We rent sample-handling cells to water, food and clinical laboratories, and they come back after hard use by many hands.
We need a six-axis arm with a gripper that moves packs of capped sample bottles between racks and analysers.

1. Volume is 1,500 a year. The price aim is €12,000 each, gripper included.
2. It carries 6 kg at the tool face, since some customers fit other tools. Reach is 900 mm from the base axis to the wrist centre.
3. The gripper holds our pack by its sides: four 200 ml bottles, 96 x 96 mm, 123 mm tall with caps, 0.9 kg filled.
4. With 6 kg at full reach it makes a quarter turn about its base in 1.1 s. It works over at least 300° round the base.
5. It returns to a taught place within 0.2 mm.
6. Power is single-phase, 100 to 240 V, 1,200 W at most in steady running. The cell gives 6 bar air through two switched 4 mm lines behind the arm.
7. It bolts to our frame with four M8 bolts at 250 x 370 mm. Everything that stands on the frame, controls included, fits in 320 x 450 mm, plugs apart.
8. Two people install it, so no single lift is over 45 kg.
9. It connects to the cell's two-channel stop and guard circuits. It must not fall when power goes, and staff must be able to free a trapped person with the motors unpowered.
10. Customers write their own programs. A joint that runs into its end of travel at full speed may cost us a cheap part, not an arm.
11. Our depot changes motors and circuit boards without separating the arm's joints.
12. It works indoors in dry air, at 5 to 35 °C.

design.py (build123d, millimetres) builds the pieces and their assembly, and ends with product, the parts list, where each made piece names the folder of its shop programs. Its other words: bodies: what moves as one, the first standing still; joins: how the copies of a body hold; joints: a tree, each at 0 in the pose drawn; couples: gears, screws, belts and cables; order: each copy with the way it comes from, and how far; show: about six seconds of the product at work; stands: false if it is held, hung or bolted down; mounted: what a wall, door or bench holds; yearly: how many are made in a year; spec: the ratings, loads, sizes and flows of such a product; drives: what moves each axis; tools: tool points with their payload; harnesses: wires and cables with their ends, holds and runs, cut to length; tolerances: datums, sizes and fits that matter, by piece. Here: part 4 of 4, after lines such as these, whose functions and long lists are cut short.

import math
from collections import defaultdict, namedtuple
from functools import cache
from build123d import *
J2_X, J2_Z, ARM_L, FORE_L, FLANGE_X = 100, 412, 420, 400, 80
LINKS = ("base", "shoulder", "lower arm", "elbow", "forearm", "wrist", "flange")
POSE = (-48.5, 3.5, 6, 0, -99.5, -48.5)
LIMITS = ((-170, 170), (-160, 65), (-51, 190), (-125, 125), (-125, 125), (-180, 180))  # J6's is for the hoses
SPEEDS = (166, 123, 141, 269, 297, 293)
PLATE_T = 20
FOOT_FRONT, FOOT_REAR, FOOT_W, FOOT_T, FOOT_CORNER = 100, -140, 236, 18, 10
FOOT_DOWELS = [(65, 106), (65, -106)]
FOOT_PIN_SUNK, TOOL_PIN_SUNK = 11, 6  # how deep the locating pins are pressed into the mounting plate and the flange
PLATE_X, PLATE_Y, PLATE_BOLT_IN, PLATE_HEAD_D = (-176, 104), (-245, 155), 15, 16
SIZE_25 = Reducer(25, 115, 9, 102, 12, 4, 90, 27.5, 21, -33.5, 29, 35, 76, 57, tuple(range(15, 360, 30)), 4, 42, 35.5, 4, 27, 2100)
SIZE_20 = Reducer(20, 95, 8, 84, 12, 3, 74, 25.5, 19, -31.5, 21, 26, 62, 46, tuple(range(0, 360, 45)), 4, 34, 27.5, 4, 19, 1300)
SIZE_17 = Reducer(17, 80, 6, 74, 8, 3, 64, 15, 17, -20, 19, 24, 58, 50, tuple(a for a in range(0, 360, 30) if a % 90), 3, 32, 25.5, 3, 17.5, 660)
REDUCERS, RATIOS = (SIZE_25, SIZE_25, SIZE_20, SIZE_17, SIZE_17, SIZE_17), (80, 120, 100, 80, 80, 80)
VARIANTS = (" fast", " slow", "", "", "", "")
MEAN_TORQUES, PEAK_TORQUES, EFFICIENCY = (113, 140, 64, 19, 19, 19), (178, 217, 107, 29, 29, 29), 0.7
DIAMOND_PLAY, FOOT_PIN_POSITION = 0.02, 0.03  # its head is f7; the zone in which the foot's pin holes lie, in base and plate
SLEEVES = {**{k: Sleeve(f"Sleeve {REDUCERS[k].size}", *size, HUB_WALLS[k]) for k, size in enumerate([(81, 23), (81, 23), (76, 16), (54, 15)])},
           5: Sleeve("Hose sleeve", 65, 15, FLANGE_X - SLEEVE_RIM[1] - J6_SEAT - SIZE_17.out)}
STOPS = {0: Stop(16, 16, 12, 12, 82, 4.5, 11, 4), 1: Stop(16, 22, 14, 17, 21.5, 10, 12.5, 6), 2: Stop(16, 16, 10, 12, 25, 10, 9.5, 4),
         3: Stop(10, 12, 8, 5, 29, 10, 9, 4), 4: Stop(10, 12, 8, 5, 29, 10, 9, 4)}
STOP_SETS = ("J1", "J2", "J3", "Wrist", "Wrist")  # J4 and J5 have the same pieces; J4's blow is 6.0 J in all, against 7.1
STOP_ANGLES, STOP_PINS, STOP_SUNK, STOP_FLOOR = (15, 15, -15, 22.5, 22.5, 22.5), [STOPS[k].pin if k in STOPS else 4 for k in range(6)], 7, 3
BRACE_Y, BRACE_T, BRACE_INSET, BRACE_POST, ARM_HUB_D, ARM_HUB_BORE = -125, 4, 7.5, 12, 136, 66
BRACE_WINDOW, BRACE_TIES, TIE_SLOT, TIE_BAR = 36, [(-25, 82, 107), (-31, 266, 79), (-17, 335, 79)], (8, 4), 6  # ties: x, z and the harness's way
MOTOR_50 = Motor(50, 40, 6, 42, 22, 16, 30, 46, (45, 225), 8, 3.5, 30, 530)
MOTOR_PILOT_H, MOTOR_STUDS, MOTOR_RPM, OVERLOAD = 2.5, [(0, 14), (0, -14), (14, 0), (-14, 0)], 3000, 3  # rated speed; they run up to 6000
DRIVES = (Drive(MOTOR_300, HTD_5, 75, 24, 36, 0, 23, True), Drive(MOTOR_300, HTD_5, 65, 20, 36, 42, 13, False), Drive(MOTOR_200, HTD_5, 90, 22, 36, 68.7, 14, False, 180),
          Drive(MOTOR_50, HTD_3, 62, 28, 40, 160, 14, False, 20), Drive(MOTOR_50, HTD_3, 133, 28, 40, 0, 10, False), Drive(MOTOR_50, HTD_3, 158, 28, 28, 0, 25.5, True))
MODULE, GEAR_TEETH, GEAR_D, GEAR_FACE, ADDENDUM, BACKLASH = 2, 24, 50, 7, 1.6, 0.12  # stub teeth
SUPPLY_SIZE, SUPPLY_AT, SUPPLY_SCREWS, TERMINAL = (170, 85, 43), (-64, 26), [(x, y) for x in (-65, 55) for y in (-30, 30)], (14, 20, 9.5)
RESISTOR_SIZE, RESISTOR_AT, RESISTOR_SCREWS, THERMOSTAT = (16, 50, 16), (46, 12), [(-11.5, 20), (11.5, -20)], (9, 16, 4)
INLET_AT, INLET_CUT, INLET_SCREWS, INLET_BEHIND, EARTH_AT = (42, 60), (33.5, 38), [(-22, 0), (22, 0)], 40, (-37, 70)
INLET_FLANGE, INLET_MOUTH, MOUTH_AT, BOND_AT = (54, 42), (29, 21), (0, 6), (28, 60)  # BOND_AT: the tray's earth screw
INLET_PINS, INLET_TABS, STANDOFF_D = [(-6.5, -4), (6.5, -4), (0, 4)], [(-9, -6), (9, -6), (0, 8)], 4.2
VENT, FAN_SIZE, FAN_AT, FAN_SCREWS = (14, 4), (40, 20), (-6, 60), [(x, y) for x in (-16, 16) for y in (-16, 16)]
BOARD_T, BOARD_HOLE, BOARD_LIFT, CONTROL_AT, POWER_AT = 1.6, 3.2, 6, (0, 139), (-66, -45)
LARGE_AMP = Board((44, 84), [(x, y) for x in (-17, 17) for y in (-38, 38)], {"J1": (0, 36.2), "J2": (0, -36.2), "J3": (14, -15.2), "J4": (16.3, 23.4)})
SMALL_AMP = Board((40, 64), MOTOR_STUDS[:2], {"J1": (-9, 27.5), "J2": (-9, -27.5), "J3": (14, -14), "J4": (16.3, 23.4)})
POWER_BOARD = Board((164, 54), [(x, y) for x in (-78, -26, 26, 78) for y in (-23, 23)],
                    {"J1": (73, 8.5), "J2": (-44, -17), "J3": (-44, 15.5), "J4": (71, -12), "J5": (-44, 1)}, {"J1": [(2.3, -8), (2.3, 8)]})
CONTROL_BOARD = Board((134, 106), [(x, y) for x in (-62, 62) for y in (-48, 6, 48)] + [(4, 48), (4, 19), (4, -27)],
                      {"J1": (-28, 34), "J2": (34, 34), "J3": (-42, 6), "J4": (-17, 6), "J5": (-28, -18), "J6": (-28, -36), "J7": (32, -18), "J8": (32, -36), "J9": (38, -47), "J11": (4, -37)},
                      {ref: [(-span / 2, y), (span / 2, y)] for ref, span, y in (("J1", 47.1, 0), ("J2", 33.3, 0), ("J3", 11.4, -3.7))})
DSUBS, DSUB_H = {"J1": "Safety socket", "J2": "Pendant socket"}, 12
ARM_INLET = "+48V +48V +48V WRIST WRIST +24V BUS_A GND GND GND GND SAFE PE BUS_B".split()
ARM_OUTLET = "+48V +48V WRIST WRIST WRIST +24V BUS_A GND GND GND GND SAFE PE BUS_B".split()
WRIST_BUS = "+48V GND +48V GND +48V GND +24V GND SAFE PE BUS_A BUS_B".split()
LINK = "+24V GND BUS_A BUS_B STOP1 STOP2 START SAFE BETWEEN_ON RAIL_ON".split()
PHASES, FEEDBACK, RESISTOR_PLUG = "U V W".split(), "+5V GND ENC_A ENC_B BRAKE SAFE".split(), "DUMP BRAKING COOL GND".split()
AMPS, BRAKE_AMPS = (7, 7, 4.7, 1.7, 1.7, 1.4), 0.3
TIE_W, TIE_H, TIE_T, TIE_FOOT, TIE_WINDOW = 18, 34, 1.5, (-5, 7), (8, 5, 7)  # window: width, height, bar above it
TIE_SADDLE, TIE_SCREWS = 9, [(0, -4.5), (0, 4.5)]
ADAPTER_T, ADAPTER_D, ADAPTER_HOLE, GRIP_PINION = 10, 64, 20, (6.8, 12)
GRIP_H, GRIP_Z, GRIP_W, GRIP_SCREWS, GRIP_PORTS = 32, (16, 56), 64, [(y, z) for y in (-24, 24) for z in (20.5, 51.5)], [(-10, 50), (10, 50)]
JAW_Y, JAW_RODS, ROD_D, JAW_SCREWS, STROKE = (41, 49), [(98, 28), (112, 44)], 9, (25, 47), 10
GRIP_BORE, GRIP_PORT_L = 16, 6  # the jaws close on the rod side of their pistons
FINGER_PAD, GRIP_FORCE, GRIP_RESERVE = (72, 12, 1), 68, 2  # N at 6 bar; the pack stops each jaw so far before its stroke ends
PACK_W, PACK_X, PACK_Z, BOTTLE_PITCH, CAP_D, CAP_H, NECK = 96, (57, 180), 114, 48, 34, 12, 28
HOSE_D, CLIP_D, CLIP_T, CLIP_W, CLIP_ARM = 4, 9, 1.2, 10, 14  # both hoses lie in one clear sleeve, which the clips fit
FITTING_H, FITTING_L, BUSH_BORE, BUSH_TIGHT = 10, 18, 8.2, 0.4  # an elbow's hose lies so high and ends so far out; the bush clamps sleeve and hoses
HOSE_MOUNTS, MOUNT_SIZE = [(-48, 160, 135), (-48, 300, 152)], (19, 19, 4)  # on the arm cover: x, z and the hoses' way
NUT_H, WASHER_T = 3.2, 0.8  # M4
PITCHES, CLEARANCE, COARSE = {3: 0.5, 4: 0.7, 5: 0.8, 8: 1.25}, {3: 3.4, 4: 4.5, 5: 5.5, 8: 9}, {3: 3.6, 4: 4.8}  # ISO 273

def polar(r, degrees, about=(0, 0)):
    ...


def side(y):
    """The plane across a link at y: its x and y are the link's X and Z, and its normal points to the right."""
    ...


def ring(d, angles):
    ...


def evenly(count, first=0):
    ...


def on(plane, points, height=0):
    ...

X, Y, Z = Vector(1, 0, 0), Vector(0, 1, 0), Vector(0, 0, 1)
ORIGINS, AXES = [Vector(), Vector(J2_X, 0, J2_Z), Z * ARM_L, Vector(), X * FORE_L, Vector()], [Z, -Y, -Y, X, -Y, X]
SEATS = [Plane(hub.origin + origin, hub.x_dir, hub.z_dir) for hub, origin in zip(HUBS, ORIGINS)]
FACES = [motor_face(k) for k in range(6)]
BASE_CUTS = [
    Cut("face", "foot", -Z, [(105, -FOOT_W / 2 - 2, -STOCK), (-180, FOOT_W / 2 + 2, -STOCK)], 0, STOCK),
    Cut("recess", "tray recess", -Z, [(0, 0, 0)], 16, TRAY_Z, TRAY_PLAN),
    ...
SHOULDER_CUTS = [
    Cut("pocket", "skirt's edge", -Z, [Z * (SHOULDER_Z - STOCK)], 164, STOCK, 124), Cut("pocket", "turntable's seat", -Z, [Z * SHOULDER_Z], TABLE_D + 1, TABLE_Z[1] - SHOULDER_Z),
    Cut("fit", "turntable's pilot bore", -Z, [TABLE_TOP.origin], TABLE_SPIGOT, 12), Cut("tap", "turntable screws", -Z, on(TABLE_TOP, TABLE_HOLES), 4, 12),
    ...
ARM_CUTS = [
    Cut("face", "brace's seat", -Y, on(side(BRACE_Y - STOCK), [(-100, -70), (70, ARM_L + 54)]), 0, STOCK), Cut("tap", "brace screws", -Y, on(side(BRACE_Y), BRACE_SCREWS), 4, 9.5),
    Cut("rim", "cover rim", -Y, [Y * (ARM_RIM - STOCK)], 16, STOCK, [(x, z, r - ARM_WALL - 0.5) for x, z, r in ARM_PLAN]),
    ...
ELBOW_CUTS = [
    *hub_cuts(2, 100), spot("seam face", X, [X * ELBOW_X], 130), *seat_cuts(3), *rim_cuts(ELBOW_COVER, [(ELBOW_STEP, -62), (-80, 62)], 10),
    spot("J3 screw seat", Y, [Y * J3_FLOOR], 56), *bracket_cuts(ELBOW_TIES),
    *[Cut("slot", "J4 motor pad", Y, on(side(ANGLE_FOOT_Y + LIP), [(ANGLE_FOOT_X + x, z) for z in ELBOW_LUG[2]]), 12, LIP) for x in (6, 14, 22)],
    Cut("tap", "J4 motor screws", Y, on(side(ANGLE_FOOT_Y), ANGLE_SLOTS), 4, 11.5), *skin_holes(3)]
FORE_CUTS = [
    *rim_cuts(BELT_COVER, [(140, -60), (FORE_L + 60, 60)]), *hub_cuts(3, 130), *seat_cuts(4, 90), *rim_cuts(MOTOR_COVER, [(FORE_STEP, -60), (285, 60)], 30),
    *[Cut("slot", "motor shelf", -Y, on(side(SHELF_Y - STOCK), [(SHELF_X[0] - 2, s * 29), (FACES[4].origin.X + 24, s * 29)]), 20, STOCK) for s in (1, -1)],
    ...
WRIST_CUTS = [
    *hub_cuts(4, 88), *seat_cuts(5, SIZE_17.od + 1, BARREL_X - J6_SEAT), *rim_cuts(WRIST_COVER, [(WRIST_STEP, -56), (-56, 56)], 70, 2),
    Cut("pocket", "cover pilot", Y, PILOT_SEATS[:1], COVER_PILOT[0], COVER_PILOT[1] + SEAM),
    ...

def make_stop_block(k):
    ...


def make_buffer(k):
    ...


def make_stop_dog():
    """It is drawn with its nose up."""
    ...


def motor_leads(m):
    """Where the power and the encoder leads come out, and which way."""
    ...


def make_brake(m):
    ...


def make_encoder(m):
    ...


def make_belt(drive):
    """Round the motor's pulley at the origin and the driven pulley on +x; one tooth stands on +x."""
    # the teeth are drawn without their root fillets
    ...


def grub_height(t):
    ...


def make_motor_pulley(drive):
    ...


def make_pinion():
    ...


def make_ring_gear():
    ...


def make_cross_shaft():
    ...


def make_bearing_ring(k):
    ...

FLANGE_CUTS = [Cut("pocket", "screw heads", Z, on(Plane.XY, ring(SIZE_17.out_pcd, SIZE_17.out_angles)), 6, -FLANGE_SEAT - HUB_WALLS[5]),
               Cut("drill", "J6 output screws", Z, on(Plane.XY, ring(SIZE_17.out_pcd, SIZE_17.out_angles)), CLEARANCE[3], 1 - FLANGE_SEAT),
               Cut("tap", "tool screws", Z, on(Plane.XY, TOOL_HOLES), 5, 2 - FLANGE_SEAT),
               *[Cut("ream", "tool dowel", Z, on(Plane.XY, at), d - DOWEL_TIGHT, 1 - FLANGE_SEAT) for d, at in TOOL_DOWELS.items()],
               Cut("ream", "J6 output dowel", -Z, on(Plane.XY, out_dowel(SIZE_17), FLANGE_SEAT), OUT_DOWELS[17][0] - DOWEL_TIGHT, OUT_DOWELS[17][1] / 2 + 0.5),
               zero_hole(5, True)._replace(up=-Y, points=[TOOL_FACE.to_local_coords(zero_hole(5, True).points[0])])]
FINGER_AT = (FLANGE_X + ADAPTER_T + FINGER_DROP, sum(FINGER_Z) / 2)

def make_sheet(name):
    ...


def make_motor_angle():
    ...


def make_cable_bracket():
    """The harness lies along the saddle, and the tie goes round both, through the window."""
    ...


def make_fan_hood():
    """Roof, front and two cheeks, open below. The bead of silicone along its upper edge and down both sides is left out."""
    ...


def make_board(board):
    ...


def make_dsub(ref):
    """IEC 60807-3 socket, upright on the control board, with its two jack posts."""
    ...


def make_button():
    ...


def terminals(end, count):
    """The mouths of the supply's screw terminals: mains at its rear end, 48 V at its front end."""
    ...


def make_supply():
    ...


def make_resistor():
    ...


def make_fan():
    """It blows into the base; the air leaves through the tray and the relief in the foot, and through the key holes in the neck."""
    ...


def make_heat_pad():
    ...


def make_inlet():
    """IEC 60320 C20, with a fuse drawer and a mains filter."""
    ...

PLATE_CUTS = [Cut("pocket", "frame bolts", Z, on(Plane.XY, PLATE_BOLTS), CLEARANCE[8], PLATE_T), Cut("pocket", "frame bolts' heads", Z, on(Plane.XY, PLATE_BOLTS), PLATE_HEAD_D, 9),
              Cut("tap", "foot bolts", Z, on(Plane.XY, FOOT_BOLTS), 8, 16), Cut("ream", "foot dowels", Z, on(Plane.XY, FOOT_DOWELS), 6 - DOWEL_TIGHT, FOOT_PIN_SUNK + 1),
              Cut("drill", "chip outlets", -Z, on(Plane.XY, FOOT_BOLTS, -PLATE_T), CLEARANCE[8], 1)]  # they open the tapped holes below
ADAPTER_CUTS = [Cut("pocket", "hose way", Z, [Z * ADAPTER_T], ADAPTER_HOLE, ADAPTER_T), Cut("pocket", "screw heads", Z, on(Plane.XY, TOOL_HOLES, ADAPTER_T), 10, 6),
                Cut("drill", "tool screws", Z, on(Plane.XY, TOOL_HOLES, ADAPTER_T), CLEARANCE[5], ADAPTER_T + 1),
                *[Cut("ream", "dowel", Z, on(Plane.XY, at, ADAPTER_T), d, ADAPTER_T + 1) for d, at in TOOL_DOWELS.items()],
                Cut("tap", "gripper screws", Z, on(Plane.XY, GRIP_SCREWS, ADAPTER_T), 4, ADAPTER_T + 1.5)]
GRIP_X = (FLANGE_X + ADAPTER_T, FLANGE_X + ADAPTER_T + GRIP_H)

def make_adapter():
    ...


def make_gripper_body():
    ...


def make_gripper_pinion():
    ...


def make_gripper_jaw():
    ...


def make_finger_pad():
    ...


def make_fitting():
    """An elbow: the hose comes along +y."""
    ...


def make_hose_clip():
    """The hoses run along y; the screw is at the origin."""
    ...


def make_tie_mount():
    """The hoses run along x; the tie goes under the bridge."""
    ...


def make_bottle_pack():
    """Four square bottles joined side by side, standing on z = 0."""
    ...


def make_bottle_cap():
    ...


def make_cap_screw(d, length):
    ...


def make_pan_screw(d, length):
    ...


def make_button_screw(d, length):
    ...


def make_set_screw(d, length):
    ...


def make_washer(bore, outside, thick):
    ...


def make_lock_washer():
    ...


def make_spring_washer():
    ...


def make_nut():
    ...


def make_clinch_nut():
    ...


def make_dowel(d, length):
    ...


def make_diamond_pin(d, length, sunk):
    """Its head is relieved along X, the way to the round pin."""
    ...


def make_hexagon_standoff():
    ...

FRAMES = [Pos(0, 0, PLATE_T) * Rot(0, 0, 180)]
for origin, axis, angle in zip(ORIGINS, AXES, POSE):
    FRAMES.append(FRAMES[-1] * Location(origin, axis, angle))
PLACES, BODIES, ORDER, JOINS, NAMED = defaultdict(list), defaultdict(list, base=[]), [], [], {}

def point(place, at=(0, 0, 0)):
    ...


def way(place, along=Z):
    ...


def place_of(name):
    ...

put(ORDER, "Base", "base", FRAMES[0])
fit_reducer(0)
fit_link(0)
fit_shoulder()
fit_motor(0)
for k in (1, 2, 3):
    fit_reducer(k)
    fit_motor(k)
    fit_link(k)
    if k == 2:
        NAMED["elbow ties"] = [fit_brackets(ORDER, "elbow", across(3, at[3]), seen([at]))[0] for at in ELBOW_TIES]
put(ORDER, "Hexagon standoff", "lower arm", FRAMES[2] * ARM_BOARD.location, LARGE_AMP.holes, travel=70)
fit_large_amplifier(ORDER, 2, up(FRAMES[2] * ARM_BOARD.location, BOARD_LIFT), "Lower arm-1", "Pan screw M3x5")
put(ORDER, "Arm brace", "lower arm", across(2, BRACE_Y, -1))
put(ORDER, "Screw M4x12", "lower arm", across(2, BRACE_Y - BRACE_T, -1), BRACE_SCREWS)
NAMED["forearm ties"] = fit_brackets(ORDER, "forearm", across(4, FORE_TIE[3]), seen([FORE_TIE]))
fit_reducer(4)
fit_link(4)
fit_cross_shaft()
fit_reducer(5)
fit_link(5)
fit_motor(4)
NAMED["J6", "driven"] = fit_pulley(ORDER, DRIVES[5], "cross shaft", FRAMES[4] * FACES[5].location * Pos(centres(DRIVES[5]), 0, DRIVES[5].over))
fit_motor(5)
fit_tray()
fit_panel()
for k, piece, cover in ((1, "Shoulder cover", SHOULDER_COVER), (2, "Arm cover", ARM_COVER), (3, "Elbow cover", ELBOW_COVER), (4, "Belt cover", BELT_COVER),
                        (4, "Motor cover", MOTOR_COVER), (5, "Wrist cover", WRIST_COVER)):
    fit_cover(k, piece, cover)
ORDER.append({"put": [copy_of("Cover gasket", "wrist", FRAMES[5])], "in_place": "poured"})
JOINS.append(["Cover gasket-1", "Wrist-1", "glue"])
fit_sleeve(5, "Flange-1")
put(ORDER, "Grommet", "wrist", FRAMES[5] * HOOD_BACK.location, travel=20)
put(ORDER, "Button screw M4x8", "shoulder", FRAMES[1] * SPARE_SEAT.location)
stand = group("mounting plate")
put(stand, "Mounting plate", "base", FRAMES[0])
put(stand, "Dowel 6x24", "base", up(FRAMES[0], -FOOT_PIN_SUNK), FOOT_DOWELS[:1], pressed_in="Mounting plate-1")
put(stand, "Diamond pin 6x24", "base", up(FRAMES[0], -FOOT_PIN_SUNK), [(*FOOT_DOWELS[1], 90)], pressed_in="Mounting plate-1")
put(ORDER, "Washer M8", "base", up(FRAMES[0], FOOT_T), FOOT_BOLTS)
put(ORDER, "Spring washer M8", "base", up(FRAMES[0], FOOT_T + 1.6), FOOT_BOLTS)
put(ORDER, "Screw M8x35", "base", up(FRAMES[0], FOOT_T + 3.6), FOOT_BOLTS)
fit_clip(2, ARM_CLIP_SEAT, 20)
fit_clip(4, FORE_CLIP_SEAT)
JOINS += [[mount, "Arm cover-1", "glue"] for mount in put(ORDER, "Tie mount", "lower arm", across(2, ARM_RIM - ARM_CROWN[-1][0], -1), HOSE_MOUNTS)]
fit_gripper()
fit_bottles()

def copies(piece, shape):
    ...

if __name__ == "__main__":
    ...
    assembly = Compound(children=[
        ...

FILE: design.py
        *copies("Brake 50 W", make_brake(MOTOR_50)),  # Brake 50 W
        *copies("Encoder 50 W", make_encoder(MOTOR_50)),  # Encoder 50 W
        *copies("Pulley 5M 24", make_motor_pulley(DRIVES[0])),  # Pulley 5M 24
        *copies("Pulley 5M 20", make_motor_pulley(DRIVES[1])),  # Pulley 5M 20
        *copies("Pulley 5M 22", make_motor_pulley(DRIVES[2])),  # Pulley 5M 22
        *copies("Pulley 3M 28", make_motor_pulley(DRIVES[3])),  # Pulley 3M 28
        *copies("J1 belt", make_belt(DRIVES[0])),  # J1 belt
        *copies("J2 belt", make_belt(DRIVES[1])),  # J2 belt
        *copies("J3 belt", make_belt(DRIVES[2])),  # J3 belt
        *copies("J4 belt", make_belt(DRIVES[3])),  # J4 belt
        *copies("J5 belt", make_belt(DRIVES[4])),  # J5 belt
        *copies("J6 belt", make_belt(DRIVES[5])),  # J6 belt
        *copies("J1 stop block", make_stop_block(0)),  # J1 stop block
        *copies("J2 stop block", make_stop_block(1)),  # J2 stop block
        *copies("J3 stop block", make_stop_block(2)),  # J3 stop block
        *copies("Wrist stop block", make_stop_block(4)),  # Wrist stop block
        *copies("J1 buffer", make_buffer(0)),  # J1 buffer
        *copies("J2 buffer", make_buffer(1)),  # J2 buffer
        *copies("J3 buffer", make_buffer(2)),  # J3 buffer
        *copies("Wrist buffer", make_buffer(4)),  # Wrist buffer
        *copies("Stop dog", make_stop_dog()),  # Stop dog
        *copies("Cross shaft", make_cross_shaft()),  # Cross shaft
        *copies("Pinion", make_pinion()),  # Pinion
        *copies("Ring gear", make_ring_gear()),  # Ring gear
        *copies("Bearing inner ring", make_bearing_ring(0)),  # Bearing inner ring
        *copies("Bearing outer ring", make_bearing_ring(1)),  # Bearing outer ring
        *copies("Main motor plate", make_sheet("main plate")),  # Main motor plate
        *copies("Pod motor plate", make_sheet("pod plate")),  # Pod motor plate
        *copies("Wrist motor plate", make_sheet("wrist plate")),  # Wrist motor plate
        *copies("Motor angle", make_motor_angle()),  # Motor angle
        *copies("Cable bracket", make_cable_bracket()),  # Cable bracket
        *copies("Tray", make_sheet("tray")),  # Tray
        *copies("Rear panel", make_sheet("rear panel")),  # Rear panel
        *copies("Slot cover", make_sheet("slot cover")),  # Slot cover
        *copies("Fan hood", make_fan_hood()),  # Fan hood
        *copies("Control board", make_board(CONTROL_BOARD)),  # Control board
        *copies("Power board", make_board(POWER_BOARD)),  # Power board
        *copies("Large amplifier", make_board(LARGE_AMP)),  # Large amplifier
        *copies("Small amplifier", make_board(SMALL_AMP)),  # Small amplifier
        *copies("Power supply", make_supply()),  # Power supply
        *copies("Braking resistor", make_resistor()),  # Braking resistor
        *copies("Mains inlet", make_inlet()),  # Mains inlet
        *copies("Fan", make_fan()),  # Fan
        *copies("Heat pad", make_heat_pad()),  # Heat pad
        *copies("Gripper adapter", make_adapter()),  # Gripper adapter
        *copies("Gripper body", make_gripper_body()),  # Gripper body
        *copies("Gripper pinion", make_gripper_pinion()),  # Gripper pinion
        *copies("Gripper jaw", make_gripper_jaw()),  # Gripper jaw
        *copies("Finger", make_sheet("finger")),  # Finger
        *copies("Finger pad", make_finger_pad()),  # Finger pad
        *copies("Air fitting", make_fitting()),  # Air fitting
        *copies("Hose clip", make_hose_clip()),  # Hose clip
        *copies("Hose bush", make_washer(BUSH_BORE, ADAPTER_HOLE + BUSH_TIGHT, ADAPTER_T)),  # Hose bush
        *copies("Tie mount", make_tie_mount()),  # Tie mount
        *copies("Safety socket", make_dsub("J1")),  # Safety socket
        *copies("Pendant socket", make_dsub("J2")),  # Pendant socket
        *copies("Release button", make_button()),  # Release button
        *copies("Bottle pack", make_bottle_pack()),  # Bottle pack
        *copies("Bottle cap", make_bottle_cap()),  # Bottle cap
        *copies("Screw M3x6", make_cap_screw(3, 6)),  # Screw M3x6
        *copies("Screw M3x8", make_cap_screw(3, 8)),  # Screw M3x8
        *copies("Screw M3x10", make_cap_screw(3, 10)),  # Screw M3x10
        *copies("Screw M3x12", make_cap_screw(3, 12)),  # Screw M3x12
        *copies("Screw M3x16", make_cap_screw(3, 16)),  # Screw M3x16
        *copies("Screw M3x20", make_cap_screw(3, 20)),  # Screw M3x20
        *copies("Screw M4x8", make_cap_screw(4, 8)),  # Screw M4x8
        *copies("Screw M4x10", make_cap_screw(4, 10)),  # Screw M4x10
        *copies("Screw M4x12", make_cap_screw(4, 12)),  # Screw M4x12
        *copies("Screw M4x14", make_cap_screw(4, 14)),  # Screw M4x14
        *copies("Screw M4x18", make_cap_screw(4, 18)),  # Screw M4x18
        *copies("Screw M4x20", make_cap_screw(4, 20)),  # Screw M4x20
        *copies("Screw M4x25", make_cap_screw(4, 25)),  # Screw M4x25
        *copies("Screw M4x30", make_cap_screw(4, 30)),  # Screw M4x30
        *copies("Screw M4x40", make_cap_screw(4, 40)),  # Screw M4x40
        *copies("Screw M5x10", make_cap_screw(5, 10)),  # Screw M5x10
        *copies("Screw M8x35", make_cap_screw(8, 35)),  # Screw M8x35
        *copies("Pan screw M3x5", make_pan_screw(3, 5)),  # Pan screw M3x5
        *copies("Pan screw M3x6", make_pan_screw(3, 6)),  # Pan screw M3x6
        *copies("Pan screw M3x8", make_pan_screw(3, 8)),  # Pan screw M3x8
        *copies("Pan screw M4x6", make_pan_screw(4, 6)),  # Pan screw M4x6
        *copies("Earth screw", make_pan_screw(4, 12)),  # Earth screw
        *copies("Earth stud", make_pan_screw(4, 12)),  # Earth stud
        *copies("Nut M4", make_nut()),  # Nut M4
        *copies("Clinch nut M3", make_clinch_nut()),  # Clinch nut M3
        *copies("Button screw M4x12", make_button_screw(4, 12)),  # Button screw M4x12
        *copies("Button screw M4x8", make_button_screw(4, 8)),  # Button screw M4x8
        *copies("Set screw M3x4", make_set_screw(3, 4)),  # Set screw M3x4
        *copies("Set screw M4x6", make_set_screw(4, 6)),  # Set screw M4x6
        *copies("Washer M4", make_washer(4.3, 9, 0.8)),  # Washer M4
        *copies("Large washer M4", make_washer(4.3, 12, 1)),  # Large washer M4
        *copies("Washer M8", make_washer(8.4, 16, 1.6)),  # Washer M8
        *copies("Standoff M3x8", make_washer(3, STANDOFF_D, 8)),  # Standoff M3x8
        *copies("Standoff M3x10", make_washer(3, STANDOFF_D, 10)),  # Standoff M3x10
        *copies("Hexagon standoff", make_hexagon_standoff()),  # Hexagon standoff
        *copies("Dowel 3x8", make_dowel(3, 8)),  # Dowel 3x8
        *copies("Dowel 4x12", make_dowel(4, 12)),  # Dowel 4x12
        *copies("Dowel 5x12", make_dowel(5, 12)),  # Dowel 5x12
        *copies("Dowel 6x24", make_dowel(6, 24)),  # Dowel 6x24
        *copies("Diamond pin 4x12", make_diamond_pin(4, 12, TOOL_PIN_SUNK)),  # Diamond pin 4x12
        *copies("Diamond pin 6x24", make_diamond_pin(6, 24, FOOT_PIN_SUNK)),  # Diamond pin 6x24
        *copies("Hardened dowel 4x24", make_dowel(4, 24)),  # Hardened dowel 4x24
        *copies("Hardened dowel 4x26", make_dowel(4, 26)),  # Hardened dowel 4x26
        *copies("Hardened dowel 4x28", make_dowel(4, 28)),  # Hardened dowel 4x28
        *copies("Hardened dowel 6x28", make_dowel(6, 28)),  # Hardened dowel 6x28
        *copies("Lock washer M4", make_lock_washer()),  # Lock washer M4
        *copies("Spring washer M8", make_spring_washer()),  # Spring washer M8
    ])


# ---------------------------------------------------------------- the product
def made(name, material, finish, cuts=(), holes=()):
    threads = [thread(cut.d, p, Vector(p) - cut.up * cut.depth) for cut in cuts if cut.kind == "tap" for p in cut.points] + list(holes)
    return {name: {"folder": name.lower().replace(" ", "_"), "material": material, "finish": finish, **({"threads": threads} if threads else {})}}


def bought(name, sold_as, material, finish, grams, **more):
    return {name: {"bought": sold_as, "material": material, "finish": finish, "grams": round(grams, 1), **more}}


def thread(d, start, end, male=False):
    return {"male": male, "d": d, "pitch": PITCHES[d], "from": point(Pos(), start), "to": point(Pos(), end)}


def tapped(d, points, start, end, plane=Plane.XY):
    return [thread(d, a, b) for a, b in zip(on(plane, points, start), on(plane, points, end))]


def reducer_pieces(k):
    r, tail = REDUCERS[k], f" {REDUCERS[k].size}{VARIANTS[k]}"
    unit = f"strain wave reducer, hollow {'flat' if r is SIZE_17 else 'high-torque'} unit {r.size}, {RATIOS[k]} to 1, bore {r.bore}{' M6' * (r is SIZE_17)}, with crossed roller bearing"
    return {**bought("Reducer housing" + tail, unit, "alloy steel", "grey steel", 0.54 * r.grams),
            **bought("Reducer output" + tail, unit, "bearing steel", "bright steel", 0.22 * r.grams, threads=tapped(r.out_m, ring(r.out_pcd, r.out_angles), r.out, r.out - 2 * r.out_m - 1)),
            **bought("Wave generator" + tail, unit, "alloy steel", "bright steel", 0.17 * r.grams, threads=tapped(3, ring(r.in_pcd, evenly(6)), r.inn, -r.depth - 0.7)),
            **bought("Flexspline" + tail, unit, "alloy steel", "bright steel", r.size ** 3 / 440), **bought("Crossed rollers" + tail, unit, "bearing steel", "bright steel", r.size ** 3 / 440),
            **bought("Input bearing" + tail, unit, "bearing steel", "bright steel", 0.01 * r.grams), **bought("Lip seal" + tail, unit, "rubber NBR", "black rubber", 1)}


def motor_pieces(m):
    unit, tail, end = f"AC servo motor {m.watts} W, 48 V, {m.side} mm face, with 24 V spring brake and batteryless absolute encoder", f" {m.watts} W", -m.stator - m.brake - m.encoder
    return {**bought("Stator" + tail, unit, "electrical steel", "black paint", 0.5 * m.grams), **bought("Rotor" + tail, unit, "alloy steel", "bright steel", 0.19 * m.grams),
            **bought("Motor bearing" + tail, unit, "bearing steel", "bright steel", 0.015 * m.grams), **bought("Brake" + tail, unit, "steel", "grey steel", 0.23 * m.grams),
            **bought("Encoder" + tail, unit, "aluminium", "black paint", 0.05 * m.grams, threads=tapped(3, MOTOR_STUDS, end, end + 7))}


def belt_pieces(k):
    drive, t = DRIVES[k], DRIVES[k].tooth
    length, grub = drive.belt * t.pitch, tapped(t.grub[0], [(0, grub_height(t))], drive.motor.shaft / 2, t.hub_d / 2, Plane.YZ)
    return {**bought(f"J{k + 1} belt", f"timing belt round-tooth {t.pitch} mm, {t.width} wide, endless, {length} long, {drive.belt} teeth", "rubber", "black rubber",
                     length * t.width * t.pitch / 1400, flexible=True),
            **bought(f"Pulley {t.pitch}M {drive.small}", f"timing pulley HTD {t.pitch}M, {drive.small} teeth, {t.width} mm belt, bore {drive.motor.shaft}", "aluminium 6061", "aluminium",
                     (drive.small * t.pitch) ** 2 * t.face / 4000, threads=grub)}


BEARING, MITRE_GEAR = "sealed ball bearing 698-2RS C4, 8 x 19 x 6", f"Zerol mitre gear, module {MODULE}, {GEAR_TEETH} teeth, hardened and ground"
WHITE, BLUE, GRIPPER = "#f2f3f4", "#16307f", f"wide parallel air gripper, twin cylinder of {GRIP_BORE} mm bore with rack and pinion, 20 mm stroke"
STANDARDS = {"Screw": "ISO4762", "Pan screw": "ISO7045", "Button screw": "ISO7380", "Set screw": "ISO4026", "Washer": "ISO7089", "Dowel": "ISO2338",
             "Nut": "ISO4032", "Standoff": "STANDOFF", "Clinch nut": "CLINCH"}

PIECES = {
    **made("Mounting plate", "aluminium 6061-T6", "aluminium", PLATE_CUTS), **made("Base", "aluminium A356", WHITE + " paint", BASE_CUTS),
    **made("Shoulder", "aluminium A356", WHITE + " paint", SHOULDER_CUTS), **made("Lower arm", "aluminium A356", WHITE + " paint", ARM_CUTS),
    **made("Elbow", "aluminium A356", WHITE + " paint", ELBOW_CUTS), **made("Forearm", "aluminium A356", WHITE + " paint", FORE_CUTS),
    **made("Wrist", "aluminium A356", BLUE + " paint", WRIST_CUTS), **made("Flange", "steel C45", "nickel", FLANGE_CUTS), **made("Wrist cover", "PC-ABS V0", BLUE + " plastic"),
    **made("Cross shaft", "steel C45", "blackened steel"), **made("Turntable", "steel C45", "blackened steel"),
    **made("Stop dog", "alloy steel 42CrMo4", "blackened steel"), **made("Arm brace", "aluminium 6061-T6", "aluminium"), **made("Grommet", "rubber NBR", "#bdbdc2 rubber"),
    **bought("Pinion", f"{MITRE_GEAR}, bore 8 with a flat", "case-hardening steel", "bright steel", 90),
    **bought("Ring gear", f"{MITRE_GEAR}, bore 19 with pilot and six holes", "case-hardening steel", "bright steel", 120),
    **made("Gripper adapter", "aluminium 6061-T6", "aluminium", ADAPTER_CUTS), **made("Finger", "stainless steel 304", "stainless steel"),
    **bought("Cover gasket", "liquid gasket, oil-resistant silicone", "silicone", BLUE + " rubber", 0.5),
    **bought("Hose bush", "rubber gland insert 20 x 10 for 8 to 9 mm", "rubber NBR", "black rubber", 3),
    **bought("Heat pad", "self-adhesive thermal gap pad 18 x 20 x 7, 5 W/mK", "silicone", "grey rubber", 7),
    **bought("Fan", "fan 24 V 3.6 W, 40 x 40 x 20, 25 m3/h, with M3 inserts", "PBT-GF30", "black plastic", 30, threads=tapped(3, FAN_SCREWS, 0, 8)),
    **bought("Finger pad", f"self-adhesive nitrile rubber strip 12 x 1, {FINGER_PAD[0]} long", "rubber NBR", "black rubber", 1),
    **bought("Power supply", "enclosed power supply 100-240 V to 48 V 1000 W, 150% for 5 s, 170 x 85 x 43, with its own fan and overload and heat cut-outs", "aluminium", "aluminium", 900, threads=tapped(4, SUPPLY_SCREWS, 0, 7)),
    **bought("Braking resistor", "wirewound resistor in an aluminium case, 3.9 ohm 50 W, with a thermal cut-out that opens at 120 C", "aluminium", "#c9a646 paint", 35),
    **bought("Mains inlet", "IEC appliance inlet C20, 250 V 16 A, with a T16A fuse and 16 A mains filter, screwed, 6.3 mm tabs", "PA6", "black plastic", 90),
    **bought("Gripper body", GRIPPER, "aluminium", "aluminium", 210, threads=tapped(5, GRIP_PORTS, GRIP_X[1], GRIP_X[1] - GRIP_PORT_L, Plane.YZ)),
    **bought("Gripper pinion", GRIPPER, "steel", "bright steel", 3.4),
    **bought("Gripper jaw", GRIPPER, "stainless steel", "stainless steel", 95, threads=tapped(4, [(FINGER_AT[0], z) for z in JAW_SCREWS], -JAW_Y[1], -JAW_Y[0] - 0.2, side(0))),
    **bought("Air fitting", "swivel push-in pneumatic elbow fitting M5, 4 mm tube, 10 bar", "brass", "nickel", 11, threads=[thread(5, Z * 0, Z * -4, True)]),
    **bought("Hose clip", "nylon P-clip 9 mm, 10 wide, M4, natural", "PA6", "white plastic", 1, flexible=True),
    **bought("Tie mount", "self-adhesive cable tie mount 19 x 19", "ABS", "white plastic", 0.7),
    **bought("Safety socket", "D-sub socket 25-way, straight, for boards, with jack posts", "PBT-GF30", "nickel", 12),
    **bought("Pendant socket", "D-sub socket 15-way, straight, for boards, with jack posts", "PBT-GF30", "nickel", 9),
    **bought("Release button", "tactile switch 6 x 6, 9.5 high, surface mount, 24 V 50 mA", "PA6", "black plastic", 0.4),
    **bought("Bottle pack", "pack of four 200 ml sample bottles, filled", "HDPE", "#e9e6ec plastic", 900, prop=True),
    **bought("Bottle cap", "bottle cap 28 mm", "PP", "#a8409c plastic", 4, prop=True),
    **bought("Diamond pin 4x12", "hardened diamond locating pin, straight, shank 4 m6, head 4 f7, 12 long", "bearing steel", "bright steel", 1),
    **bought("Diamond pin 6x24", "hardened diamond locating pin, straight, shank 6 m6, head 6 f7, 24 long", "bearing steel", "bright steel", 4.5),
    **bought("Large washer M4", "large or penny washer ISO7093 M4, 12 x 1, zinc steel", "steel", "zinc steel", 0.8),
    **bought("Lock washer M4", "toothed lock washer DIN 6797 A, M4, zinc steel", "spring steel", "zinc steel", 0.2),
    **bought("Spring washer M8", "split lock washer DIN 127 B, M8, zinc steel", "spring steel", "zinc steel", 1.8),
    **bought("Hexagon standoff", "brass hexagon pillar M3, 6 high, with a 6 mm stud", "brass", "brass", 1.4,
             threads=[thread(3, Z * 0, Z * -6, True), thread(3, Z * BOARD_LIFT, Z * 1.5)]),
    **bought("Bearing inner ring", BEARING, "bearing steel", "bright steel", 2.4), **bought("Bearing outer ring", BEARING, "bearing steel", "bright steel", 4.8),
    "Earth screw": {"bought": "ISO7045 M4x12"}, "Earth stud": {"bought": "ISO7045 M4x12"},
    **{name: {"bought": f"{STANDARDS[kind]} {size}"} for name in PLACES for kind, _, size in [name.rpartition(" ")] if kind in STANDARDS}}
for name in ("Screw M3x10", "Screw M4x8", "Screw M4x10", "Screw M8x35", "Button screw M4x8"):
    PIECES[name]["finish"] = "zinc steel"
for name in ("Shoulder cover", "Arm cover", "Elbow cover", "Belt cover", "Motor cover"):
    PIECES |= made(name, "PC-ABS V0", WHITE + " plastic")
for name in ("Main motor plate", "Pod motor plate", "Wrist motor plate", "Motor angle", "Tray"):
    PIECES |= made(name, "mild steel S235", "zinc steel")
for name in ("Cable bracket", "Rear panel", "Slot cover", "Fan hood"):
    PIECES |= made(name, "steel DC01", "zinc steel")
for name in ("Control board", "Power board", "Large amplifier", "Small amplifier"):
    PIECES |= made(name, "FR4", "green")
for r in (SIZE_25, SIZE_20, SIZE_17):
    PIECES |= made(f"Reducer pulley {r.size}", "aluminium 6061-T6", "aluminium")
    PIECES[f"O ring {r.size}"] = {"bought": f"ORING {r.body - 2.5}x1.5"}
for sleeve in SLEEVES.values():
    PIECES |= made(sleeve.name, "acetal (POM)", "black plastic")
for k in STOPS:  # the buffers are of 65 Shore D
    d, length = STOP_PINS[k], STOP_SUNK + REDUCERS[k].out
    PIECES |= bought(f"Hardened dowel {d}x{length}", f"hardened dowel pin ISO 8734, {d} m6 x {length}", "bearing steel", "bright steel", d * d * length / 160)
    PIECES |= made(STOP_SETS[k] + " stop block", "alloy steel 42CrMo4", "blackened steel") | made(STOP_SETS[k] + " buffer", "TPU", "#c8a040 rubber")
for k in range(6):
    PIECES |= reducer_pieces(k) | motor_pieces(DRIVES[k].motor) | belt_pieces(k)


def hinge(name, fixed, moves, place, axis=Z, **more):
    return {"name": name, "type": "hinge", "on": fixed, "moves": moves, "at": point(place), "axis": way(place, axis), **more}


# The ranges are the bare arm's; the cell's program keeps plate, hoses and bottles clear. The buffers of the hard stops begin 1 degree beyond.
# With 6 kg at full reach J2 bears 129 N m and J3 50; full speed in 0.4 s takes 94, 183 and 63 at J1, J2 and J3.
JOINTS, COUPLES, AXIS_DRIVES = [], [], []
for k, joint in enumerate(f"J{n}" for n in range(1, 7)):
    JOINTS += [hinge(joint, LINKS[k], LINKS[k + 1], FRAMES[k + 1], AXES[k], range=[limit - POSE[k] for limit in LIMITS[k]]),
               hinge(joint + " input", LINKS[k], joint + " input", FRAMES[k] * Pos(SEATS[k].origin), AXES[k]),
               hinge(joint + " rotor", LINKS[min(k, 4)], joint + " rotor", FRAMES[min(k, 4)] * FACES[k].location)]
    COUPLES.append({"follows": joint + " input", "drive": joint, "ratio": -RATIOS[k], "between": NAMED[joint, "reducer"][:2], "unit": True})
    if k == 5:
        JOINTS.append(hinge("cross shaft", "wrist", "cross shaft", FRAMES[5], -Y))  # the J6 motor also follows J5, to keep the flange still; its couple leaves that out
        COUPLES.append({"follows": "cross shaft", "drive": "J6 input", "ratio": -1, "between": ["Pinion-1", "Ring gear-1"]})
    COUPLES.append({"follows": joint + " rotor", "drive": "cross shaft" if k == 5 else joint + " input", "between": [NAMED[joint, "driver"], NAMED[joint, "driven"]], "belt": joint + " belt-1"})
    torque = DRIVES[k].motor.watts / (MOTOR_RPM * math.tau / 60) * DRIVES[k].large / DRIVES[k].small * RATIOS[k] * EFFICIENCY
    AXIS_DRIVES.append({"joint": joint, "by": NAMED[joint, "motor"][:2], "rated": round(min(torque, MEAN_TORQUES[k]), 1), "peak": round(min(OVERLOAD * torque, PEAK_TORQUES[k]), 1),
                        "speed": SPEEDS[k], "brake": True, **({"with": "J5"} if k == 5 else {})})
JOINTS += [{"name": name, "type": "slide", "on": "flange", "moves": jaw, "at": point(FRAMES[6], (FINGER_AT[0], 0, sum(GRIP_Z) / 2)), "axis": way(FRAMES[6], Y * s), "range": [0, STROKE - GRIP_RESERVE]}
           for name, jaw, s in (("grip", "near jaw", 1), ("far grip", "far jaw", -1))]
JOINTS.append(hinge("gripper pinion", "flange", "gripper pinion", FRAMES[6] * Pos(FINGER_AT[0], 0, sum(GRIP_Z) / 2), X))
PINION_TURN = math.degrees(2 / GRIP_PINION[0])
COUPLES += [{"follows": "gripper pinion", "drive": "grip", "ratio": PINION_TURN, "between": ["Gripper pinion-1", "Gripper jaw-1"], "unit": True},
            {"follows": "far grip", "drive": "gripper pinion", "ratio": 1 / PINION_TURN, "between": ["Gripper jaw-2", "Gripper pinion-1"], "unit": True}]


# ---------------------------------------------------------------- wiring
# Mains, 100 to 240 V, 1200 VA, 12 A at 100 V: cord, 16 A inlet with its 16 A fuse, power supply. Earth goes to the rear panel's stud, on to the base's own screw, and to the supply.
#   Nothing over 48 V leaves the base. The supply's 0 V is bonded to the earthed tray at one screw (IEC 60204-1, 9.4.3.1). From the power board's standoffs
#   an earth wire runs up the arm to a standoff of each amplifier, so that a wire that chafes on any link is a short circuit.
# 48 V, 20 A, and 30 A for 5 s: power supply; on the power board two transistor switches in series, and then blade fuses: J1 (7 A, fuse 10),
#   J2 and J3 (11.7 A, fuse 15), the wrist (4.8 A, fuse 7.5) and the braking chopper (13.6 A in pulses, fuse 8). The arm's branches run from amplifier to amplifier: J2, J3, J4, J6, J5.
#   The controller plans its moves so that all joints together take 18 A as a mean and 29 A at most.
# 24 V, 2.4 A, fuse 3: converter on the power board, ahead of the switches; to the control board, the fan, and the amplifiers' logic and gate drivers.
# SAFE is that 24 V behind a contact of each of two force-guided relays. Every brake coil hangs on it.
#   With the relays off, a button on the rear panel feeds it through a 0.5 A fuse, and a second button picks the joint whose brake is lifted.
# Each relay's coil is fed from its own pulsed source, through the cell's stop button, the pendant's stop button and its key, and then the guard (automatic) or the enabling switch (teach).
#   A stop is of category 1: the motors halt the arm in 0.4 s, and hold it while the brakes close. The relays drop 0.6 s after their channels open at the earliest.
#   When either relay drops, SAFE and 48 V are cut: all brakes close and the motors have no supply, whatever the processors do. They come back only with the start button.
# Each motor hangs on socket J3 of its joint's amplifier, its encoder and brake on J4. RS-485 runs in a twisted pair, and is terminated at J5's amplifier.
#   Its screen is spliced to the earth wire behind each plug; through J3 and J4 it has none.
COLOURS = {"+48V": "red", "WRIST": "brown", "GND": "black", "+24V": "orange", "+5V": "red", "BUS_A": "white", "BUS_B": "blue", "ENC_A": "white", "ENC_B": "blue",
           "BRAKE": "yellow", "SAFE": "violet", "STOP1": "yellow", "STOP2": "grey", "START": "green", "BETWEEN_ON": "brown", "RAIL_ON": "red",
           "PE": "green-yellow", "DUMP": "white", "BRAKING": "red", "COOL": "blue", "U": "red", "V": "white", "W": "black"}
PAIR, ARM_BUNDLE, WRIST_BUNDLE = ("BUS_A", "BUS_B"), 6.7, 5.2
SCREENED_PAIR, BARE_PAIR = {"kind": "2x0.08 screened robot cable, twisted pair", "d": 2.2}, {"kind": "2x0.08 robot cable, PTFE twisted pair", "d": 1.4}
HARNESSES = []


def led(k, *points):
    return [point(FRAMES[k], p) for p in points]


def socket(board, ref):
    return {"board": NAMED.get((board, "amplifier"), board), "ref": ref, "keyed": "a numbered sleeve on each lead"}


def end(on, by, at, out, **more):
    return {"on": on, "by": by, "at": point(place_of(on), at), "out": way(place_of(on), out), **more}


def tie(bracket, d):
    return {"tie": bracket, "at": point(place_of(bracket), (TIE_FOOT[1] + (TIE_SADDLE + TIE_T) / 2, 0, TIE_H + d / 2)), "along": way(place_of(bracket), Y)}


def brace_tie(n, d):
    (x, z, toward), brace = BRACE_TIES[n], place_of("Arm brace-1")
    return {"tie": "Arm brace-1", "at": point(brace, (x, z, BRACE_T + d / 2)), "along": way(brace, polar(1, toward))}


def harness(name, after, ends, runs, holds=None, **conductors):
    HARNESSES.append({"name": name, "after": after, "ends": ends, "holds": holds or {}, "runs": runs, **conductors})


def straight(nets, gauge, amps):
    return [[net, f"a.{pin}", f"b.{pin}", f"AWG{min(gauge, 24) if net in ('BRAKE', 'SAFE') else gauge} PTFE {COLOURS[net]}", amps] for pin, net in enumerate(nets, 1)]


def outlet(branch):
    return [branch if net == "+48V" else net for net in ARM_INLET]


def bus(joints, start=ARM_OUTLET, finish=ARM_INLET, source="+48V", pair=SCREENED_PAIR):
    """A fine-stranded wire for each pair of pins that these joints need, and the data cable; source is the net that feeds the far plug's 48 V."""
    arm, wrist = (sum(AMPS[k] for k in joints if (k < 3) == large) for large in (True, False))
    amps = {"+48V": arm or wrist, "WRIST": wrist, "+24V": 0.05 * len(joints), "SAFE": BRAKE_AMPS * len(joints), "GND": arm + wrist + BRAKE_AMPS * len(joints)}
    wires = []
    for net in [*filter(amps.get, amps), "PE"]:
        near, gauge = source if net == "+48V" else net, (22 if finish is WRIST_BUS else 20) + 2 * (net in ("+24V", "SAFE"))
        pins = list(zip(*([pin for pin, name in enumerate(plug, 1) if name == wanted] for plug, wanted in ((start, near), (finish, net)))))
        wires += [[net if near == net else f"{near}>{net}", f"a.{a}", f"b.{b}", f"AWG{gauge} PTFE flex {COLOURS[net]}", round(amps.get(net, 0) / len(pins), 2)] for a, b in pins]
    cores = [[net, str(start.index(net) + 1), str(finish.index(net) + 1), COLOURS[net], 0.05] for net in PAIR]
    return {"wires": wires, "cables": [{**pair, "from": "a", "to": "b", "cores": cores}]}


def earth_ring(on, out):
    return {"on": on, "by": "ring M4", "at": point(place_of(on), Z * -WASHER_T), "out": way(FRAMES[0], out.normalized()), "row": way(place_of(on))}


def sleeved(*via):
    return [{"via": list(via), "cover": "braid"}]


def twisted(*via):
    return [{"via": list(via), "cover": "twisted"}]


MOTOR_LEADS = [  # free length and way of the power lead, then of the encoder's and brake's
    ((65, (-58, 6, 123), (-43, 13, 133)), (110, (-55, -10, 88), (-39, -22, 128))),
    ((65, (68, 27, 386), (75, 16, 406)), (110, (76, 60, 386), (98, 28, 384))),
    ((130, (-74, -62, 226), (-73, -88, 220), (-66, -114, 206), (-55, -116, 191)), (205, (-76, -24, 226), (-79, -70, 222), (-78, -100, 208), (-70, -114, 172), (-57, -112, 152))),
    ((135, (4, 38, -46), (-24, 30, -43), (-48, 27, -39), (-62, 26, -22), (-64, 25, -6)), (80, (-28, 44, 22), (-46, 52, 24), (-56, 60, 10))),
    *[((115, (x + 5, -25, 36), (x + 5, 16, 38), (x + 10, 37, 31), (x + 14, 40, 19)), (70, (x + 3, 10, -37), (x + 6, 27, -38), (x + 14, 37, -29))) for x in (FACES[4].origin.X, FACES[5].origin.X)]]
for k, joint in enumerate(f"J{n}" for n in range(1, 7)):
    (stator, _, encoder, *_), watts = NAMED[joint, "motor"], DRIVES[k].motor.watts
    leads = (("motor", stator, "J3", straight(PHASES, 18 if k < 3 else 22, round(watts / 43, 1))), ("encoder and brake", encoder, "J4", straight(FEEDBACK, 26, 0.3)))
    for (name, part, ref, wires), (at, out), (length, *points) in zip(leads, motor_leads(DRIVES[k].motor), MOTOR_LEADS[k]):
        harness(f"{joint} {name}", NAMED[joint, "amplifier"], {"a": end(part, "lead", at, out), "b": socket(joint, ref)}, twisted("a", length, *led(min(k, 4), *points), "b"), wires=wires)

SUPPLY, INLET, RESISTOR, POWER, CONTROL = "Power supply-1", "Mains inlet-1", "Braking resistor-1", "Power board-1", "Control board-1"
MAINS = (("L", "brown"), ("N", "blue"), ("PE", "green-yellow"))
harness("Mains", "@tray",
        {"a": end(INLET, "spade 6.3", (0, 0, -INLET_BEHIND - 8), -Z, pins={net: point(place_of(INLET), (*tab, -INLET_BEHIND - 8)) for (net, _), tab in zip(MAINS, INLET_TABS)}),
         "b": end(SUPPLY, "ferrule", sum(terminals(-1, 3)[:2], Vector()) / 2, Z, pins={net: point(place_of(SUPPLY), at) for net, at in zip("LN", terminals(-1, 3))}),
         "earth": earth_ring("Nut M4-2", -Z)},
        [{"via": ["a", 70, *led(0, (-92, -36, 62)), "fork", 135, *led(0, (-100, 24, 74), (-132, 22, 72)), "b"], "cover": "sleeve"},
         ["fork", 150, *led(0, (-88, 22, 62), (-118, 48, 58), (-148, 50, 48), (-160, 41, 38)), "earth"]],
        {"fork": {"at": point(FRAMES[0], (-82, -5, 66)), "along": way(FRAMES[0], Y)}},
        wires=[[net, "a." + net, "earth.1" if net == "PE" else "b." + net, "AWG14 PTFE 600 V " + colour, 12 * (net != "PE")] for net, colour in MAINS])
EARTH_WIRE = [["PE", "a.1", "b.1", "AWG14 PTFE 600 V green-yellow"]]
harness("Base earth", "Earth screw-1", {"a": earth_ring("Nut M4-2", Y), "b": earth_ring("Earth screw-1", Z)},
        [["a", 75, *led(0, (-158, 63, 74), (-151, 62, 92), (-141, 64, 98)), "b"]], wires=EARTH_WIRE)
harness("Supply earth", "Earth screw-1", {"a": earth_ring("Earth screw-1", -Y), "b": end(SUPPLY, "ferrule", terminals(-1, 3)[2], Z)}, [["a", 45, "b"]], wires=EARTH_WIRE)
harness("48 V", SUPPLY, {"a": end(SUPPLY, "ferrule", sum(terminals(1, 5)[:4], Vector()) / 4, Z, row=way(FRAMES[0], Y), pitch=TERMINAL[2]), "b": socket(POWER, "J1")},
        [["a", 110, *led(0, (13, 16, 70), (8, -26, 72)), "b"]],
        wires=[[net, f"a.{pin}", f"b.{pin}", "AWG14 PTFE " + COLOURS.get(net, "red"), 10] for pin, net in enumerate(("IN", "IN", "GND", "GND"), 1)])
harness("0 V bond", SUPPLY, {"a": end(SUPPLY, "ferrule", terminals(1, 5)[4], Z), "b": earth_ring("Pan screw M4x6-1", -Y)},
        [["a", 90, *led(0, (22, 46, 58), (29, 36, 44), (28, 30, 22)), "b"]], wires=[["GND>PE", *EARTH_WIRE[0][1:]]])
harness("Braking", SUPPLY, {"a": socket(POWER, "J4"), "cut-out": end(RESISTOR, "lead", (0, -THERMOSTAT[1] / 2, RESISTOR_SIZE[2] + THERMOSTAT[2] / 2), -Y),
                            **{name: end(RESISTOR, "solder", (0, s * (RESISTOR_SIZE[1] / 2 + 8), RESISTOR_SIZE[2] / 2), Z) for name, s in (("near", -1), ("far", 1))}},
        [["a", 60, *led(0, (12, -51, 47), (30, -47, 44)), "fork", 28, "near"], ["fork", 105, *led(0, (52, -5, 38), (50, 32, 36)), "far"], ["fork", 45, "cut-out"]],
        {"fork": {"at": point(FRAMES[0], (42, -38, 36)), "along": way(FRAMES[0], Y)}},
        wires=[[net, f"a.{pin}", to, f"AWG{gauge} PTFE {COLOURS[net]}", amps]
               for pin, (net, to, gauge, amps) in enumerate(zip(RESISTOR_PLUG, ("near.1", "far.1", "cut-out.1", "cut-out.2"), (18, 18, 22, 22), (3.6, 3.6, 0.05, 0.05)), 1)])
# The tray's three leads are plugged and tied on the bench, and go in with it.
LATER = {"after": "@tray"}
harness("Controller", SUPPLY, {"a": socket(POWER, "J5"), "b": socket(CONTROL, "J9")},
        twisted("a", 170, *led(0, (-98, -47, 40), (-78, -54, 56), (-86, -56, 86), (-130, -42, 93)), "b"), wires=straight(LINK, 24, 0.6))
harness("Fan", "Fan-1", {"a": end("Fan-1", "lead", (FAN_SIZE[0] / 4, -FAN_SIZE[0] / 2, FAN_SIZE[1] - 2), -Y), "b": socket(CONTROL, "J11")},
        twisted("a", 50, *led(0, (-142, -4, 90), (-140, -4, 100)), "b"), wires=straight(LINK[:2], 26, 0.15))
harness("J1 feed", SUPPLY, {"a": socket(POWER, "J3"), "b": socket("J1", "J1") | LATER},
        sleeved("a", 163, *led(0, (-96, -28, 48), (-64, -32, 62), (-54, -38, 113)), "b"), **bus([0], outlet("TURN"), source="TURN"))
harness("Through J1", SUPPLY, {"a": socket(POWER, "J2"), "b": socket("J2", "J1") | LATER},
        sleeved("a", 155, *led(0, (-92, -63, 50), (-30, -62, 48)), "base",
                420, *led(0, (46, -50, 64), (30, -22, 120), (0, 0, 180), (0, 0, 235)), *led(1, (0, 0, 282), (-22, 8, 318), (-24, 12, 356)),
                "shoulder", 160, *led(1, (32, 24, 410), (68, 40, 398), (95, 26, 368)), "b"),
        {"base": tie(NAMED["tray ties"][0], ARM_BUNDLE), "shoulder": tie(NAMED["J2", "ties"][0], ARM_BUNDLE) | LATER}, **bus(range(1, 6), outlet("ARM"), source="ARM"))
harness("Through J2", "@tray", {"a": socket("J2", "J2"), "b": socket("J3", "J1")},
        sleeved("a", 180, *led(1, (56, 24, 412), (80, 44, 376), (82, 30, 338), (100, 14, 332)), "shoulder", 360, *led(1, (142, 24, 376), (128, 42, 402), (104, 24, 412), (100, -30, 412)),
                *led(2, (0, -75, 0), (0, -114, 0), (-6, -135, 22), (-18, -134, 60)), "arm", 80, *led(2, (-33, -134, 112), (-38, -122, 133)), "b"),
        {"shoulder": tie(NAMED["J2", "ties"][1], ARM_BUNDLE), "arm": brace_tie(0, ARM_BUNDLE)}, **bus(range(2, 6)))
# Through J3 and J4 the braid ends under the ties, which stand as far apart along the axis as the links allow. Between them the wires run loose and greased, and each twists by itself.
# The ties are closed with the joint in the middle of its range: J3 then twists 120 degrees each way, and J4 125.
harness("Through J3", "@tray", {"a": socket("J3", "J2"), "b": socket("J4", "J2")},
        [*sleeved("a", 85, *led(2, (-38, -122, 211), (-36, -134, 234)), "middle", 72, "arm"),
         ["arm", 275, *led(2, (-4, -135, 396), (0, -118, ARM_L)), *led(3, (0, -80, 0), (0, -36, 2), (3, 0, 11), (-2, 24, 21)), "elbow"],
         *sleeved("elbow", 105, *led(3, (-50, 26, 22), (-62, 9, 8), (-62, 9, -14)), "b")],
        {"middle": brace_tie(1, WRIST_BUNDLE), "arm": brace_tie(2, WRIST_BUNDLE), "elbow": tie(NAMED["elbow ties"][1], WRIST_BUNDLE)},
        **bus(range(3, 6), finish=WRIST_BUS, source="WRIST", pair=BARE_PAIR))
harness("Through J4", "@tray", {"a": socket("J4", "J1"), "b": socket("J6", "J1")},
        [*sleeved("a", 97, *led(3, (-57, 55, -22), (-63, 34, -16), (-66, 14, -4)), "elbow"),
         ["elbow", 204, *led(3, (10, -3, -8), (50, 0, -2)), *led(4, (86, 0, 0), (118, 0, 0), (138, 6, -6)), "forearm"],
         *sleeved("forearm", 95, *led(4, (178, 26, -12), (184, 44, -22)), "b")],
        {"elbow": tie(NAMED["elbow ties"][0], WRIST_BUNDLE), "forearm": tie(NAMED["forearm ties"][0], WRIST_BUNDLE)}, **bus([4, 5], WRIST_BUS, WRIST_BUS, pair=BARE_PAIR))
harness("J5 feed", "@tray", {"a": socket("J6", "J2"), "b": socket("J5", "J2")}, sleeved("a", 75, *led(4, (205, 44, 24), (233, 44, 24)), "b"), **bus([4], WRIST_BUS, WRIST_BUS))


def outside(x, y, z):
    """Behind the base, where a lead goes on to the cell."""
    return {"by": "open", "at": point(FRAMES[0], (x, y, z)), "out": way(FRAMES[0], X)}


# The stop and guard lead and the pendant lead are ready-made, a core to each pin of SAFETY_PLUG and PENDANT_PLUG.
for name, plug, kind, d, length, y, high in (("Mains cord", end(INLET, "C19", (*MOUTH_AT, 3), Z, row=way(place_of(INLET), X)), "mains cord 3x1.5", 8.5, 158, -20, 30),
                                             ("Stop and guard lead", end("Safety socket-1", "D-sub 25", Z * DSUB_H, Z, row=way(place_of(CONTROL), X)), "10x0.25 screened cable", 7, 250, 5, 110),
                                             ("Pendant lead", end("Pendant socket-1", "D-sub 15", Z * DSUB_H, Z, row=way(place_of(CONTROL), X)), "14x0.14 screened cable", 7, 250, -40, 110),
                                             ("Network lead", socket(CONTROL, "J3"), "Cat6", 5.5, 240, 50, 95), ("Signal lead", socket(CONTROL, "J6"), "14x0.14 cable", 6.5, 210, 25, 55)):
    harness(name, "@mounting plate", {"a": plug, "b": outside(-340, y, 6 - PLATE_T)}, [["a", length, *led(0, (-275, y, high)), "b"]], cables=[{"kind": kind, "d": d, "from": "a", "to": "b"}])

# The valve and its supply of 6 bar belong to the cell.
HOSES = {"opens": "Air fitting-1", "closes": "Air fitting-2"}
HOSE_WAY = ["valve", 880, *led(0, (-90, -140, 14), (-10, -170, 90)), *led(1, (140, -175, 250)), *led(2, (40, -170, 50)),
            "low", 325, *led(2, (-130, -151, 245), (-131, -123, 285), (-110, -98, 315), (-90, -81, 350), (-72, -79, 400)),
            "arm", 210, *led(2, (-70, -143, 420), (-86, -168, 405), (-93, -177, 380), (-88, -170, 345)),
            "high", 575, *led(2, (10, -165, 255), (100, -155, 210), (150, -140, 280)), *led(4, (135, -120, -60), (125, -105, 0), (125, -75, 48), (133, -30, 65)),
            "forearm", 480, *led(4, (147, 62, 66), (174, 88, 70), (225, 83, 70), (276, 65, 70), (345, 28, 62)), *led(5, (-25, 3, -8), (5, 0, 0), (30, 0, 0)),
            *led(6, (60, 0, 0)), "bush"]

harness("Air", "Air fitting-2", {"valve": outside(PLATE_X[0], -130, 8), **{name: end(fitting, "fitting", (0, -FITTING_L, FITTING_H), -Y) for name, fitting in HOSES.items()}},
        [{"via": HOSE_WAY, "cover": "clear sleeve"}, *[["bush", 67, name] for name in HOSES]],
        {"bush": {"by": "Hose bush-1", "at": point(FRAMES[6], X * (FLANGE_X + ADAPTER_T / 2)), "along": way(FRAMES[6], X)},
         **{name: {"tie": mount, "at": point(place_of(mount), Z * (MOUNT_SIZE[2] + CLIP_D / 2)), "along": way(place_of(mount), X)} for name, mount in (("low", "Tie mount-1"), ("high", "Tie mount-2"))},
         **{name: {"by": clip, "at": point(place_of(clip), (-CLIP_ARM, 0, CLIP_D / 2 + CLIP_T)), "along": way(place_of(clip), Y)} for name, clip in (("arm", "Hose clip-1"), ("forearm", "Hose clip-2"))}},
        cables=[{"kind": "light grey PU hose 4x2.5", "d": HOSE_D, "from": "valve", "to": name} for name in HOSES])

product = {
    "name": "Six-axis arm handling sample bottles",
    "yearly": 1500,
    "pieces": PIECES, "bodies": dict(BODIES), "joins": JOINS, "joints": JOINTS, "couples": COUPLES, "order": ORDER, "harnesses": HARNESSES,
    "drives": AXIS_DRIVES + [{"joint": "grip", "by": ["Gripper body-1", "Gripper jaw-1"], "rated": 50, "peak": GRIP_FORCE, "speed": 100}],
    "tools": [{"on": "Flange-1", "at": point(FRAMES[6], X * FLANGE_X), "payload_kg": 6}],
    "tolerances": {piece: {"features": [{"at": [*at, z], "size": "H7", "position": FOOT_PIN_POSITION} for at in FOOT_DOWELS]}
                   for piece, z in (("Base", FOOT_T / 2), ("Mounting plate", -FOOT_PIN_SUNK / 2))},
    "stands": False, "mounted": ["Mounting plate-1"],
    "show": [{"move": {"J2": 14, "J3": -6, "J5": -8}, "seconds": 1}, {"move": {"J1": 175, "J4": 0, "J6": 90}, "seconds": 2},
             {"move": {"J2": -38, "J3": 22, "J5": 16}, "seconds": 1}, {"move": {"grip": STROKE - GRIP_RESERVE}, "seconds": 0.3}, {"move": {"grip": 0}, "seconds": 0.3},
             {"move": {"J1": 90, "J2": 10, "J3": 5, "J4": 45, "J5": 20}, "seconds": 1.2},
             {"move": {"J1": 0, "J2": 0, "J3": 0, "J4": 0, "J5": 0, "J6": 0}, "seconds": 1.2}],
    "spec": {"grams": 46500,
             "volts": 230, "watts": 1200,  # 100 to 240 V and 1200 VA
             "loads": [{"on": "Flange-1", "newtons": 120, "way": [0, 0, -1], "at": point(FRAMES[6], X * FLANGE_X)},  # 6 kg, lifted at 1 g
                       *[{"on": f"Finger-{n}", "newtons": GRIP_FORCE, "way": way(FRAMES[6], Y * s), "at": point(FRAMES[6], (FINGER_AT[0], s * JAW_Y[1], PACK_Z))} for n, s in ((1, 1), (2, -1))]],
             "flows": [{"of": "air", "bar": 6, "in": point(place_of(fitting), (0, 1 - FITTING_L, FITTING_H)), "out": point(place_of(fitting), Z * -5.5), "bore": 2} for fitting in HOSES.values()]}}
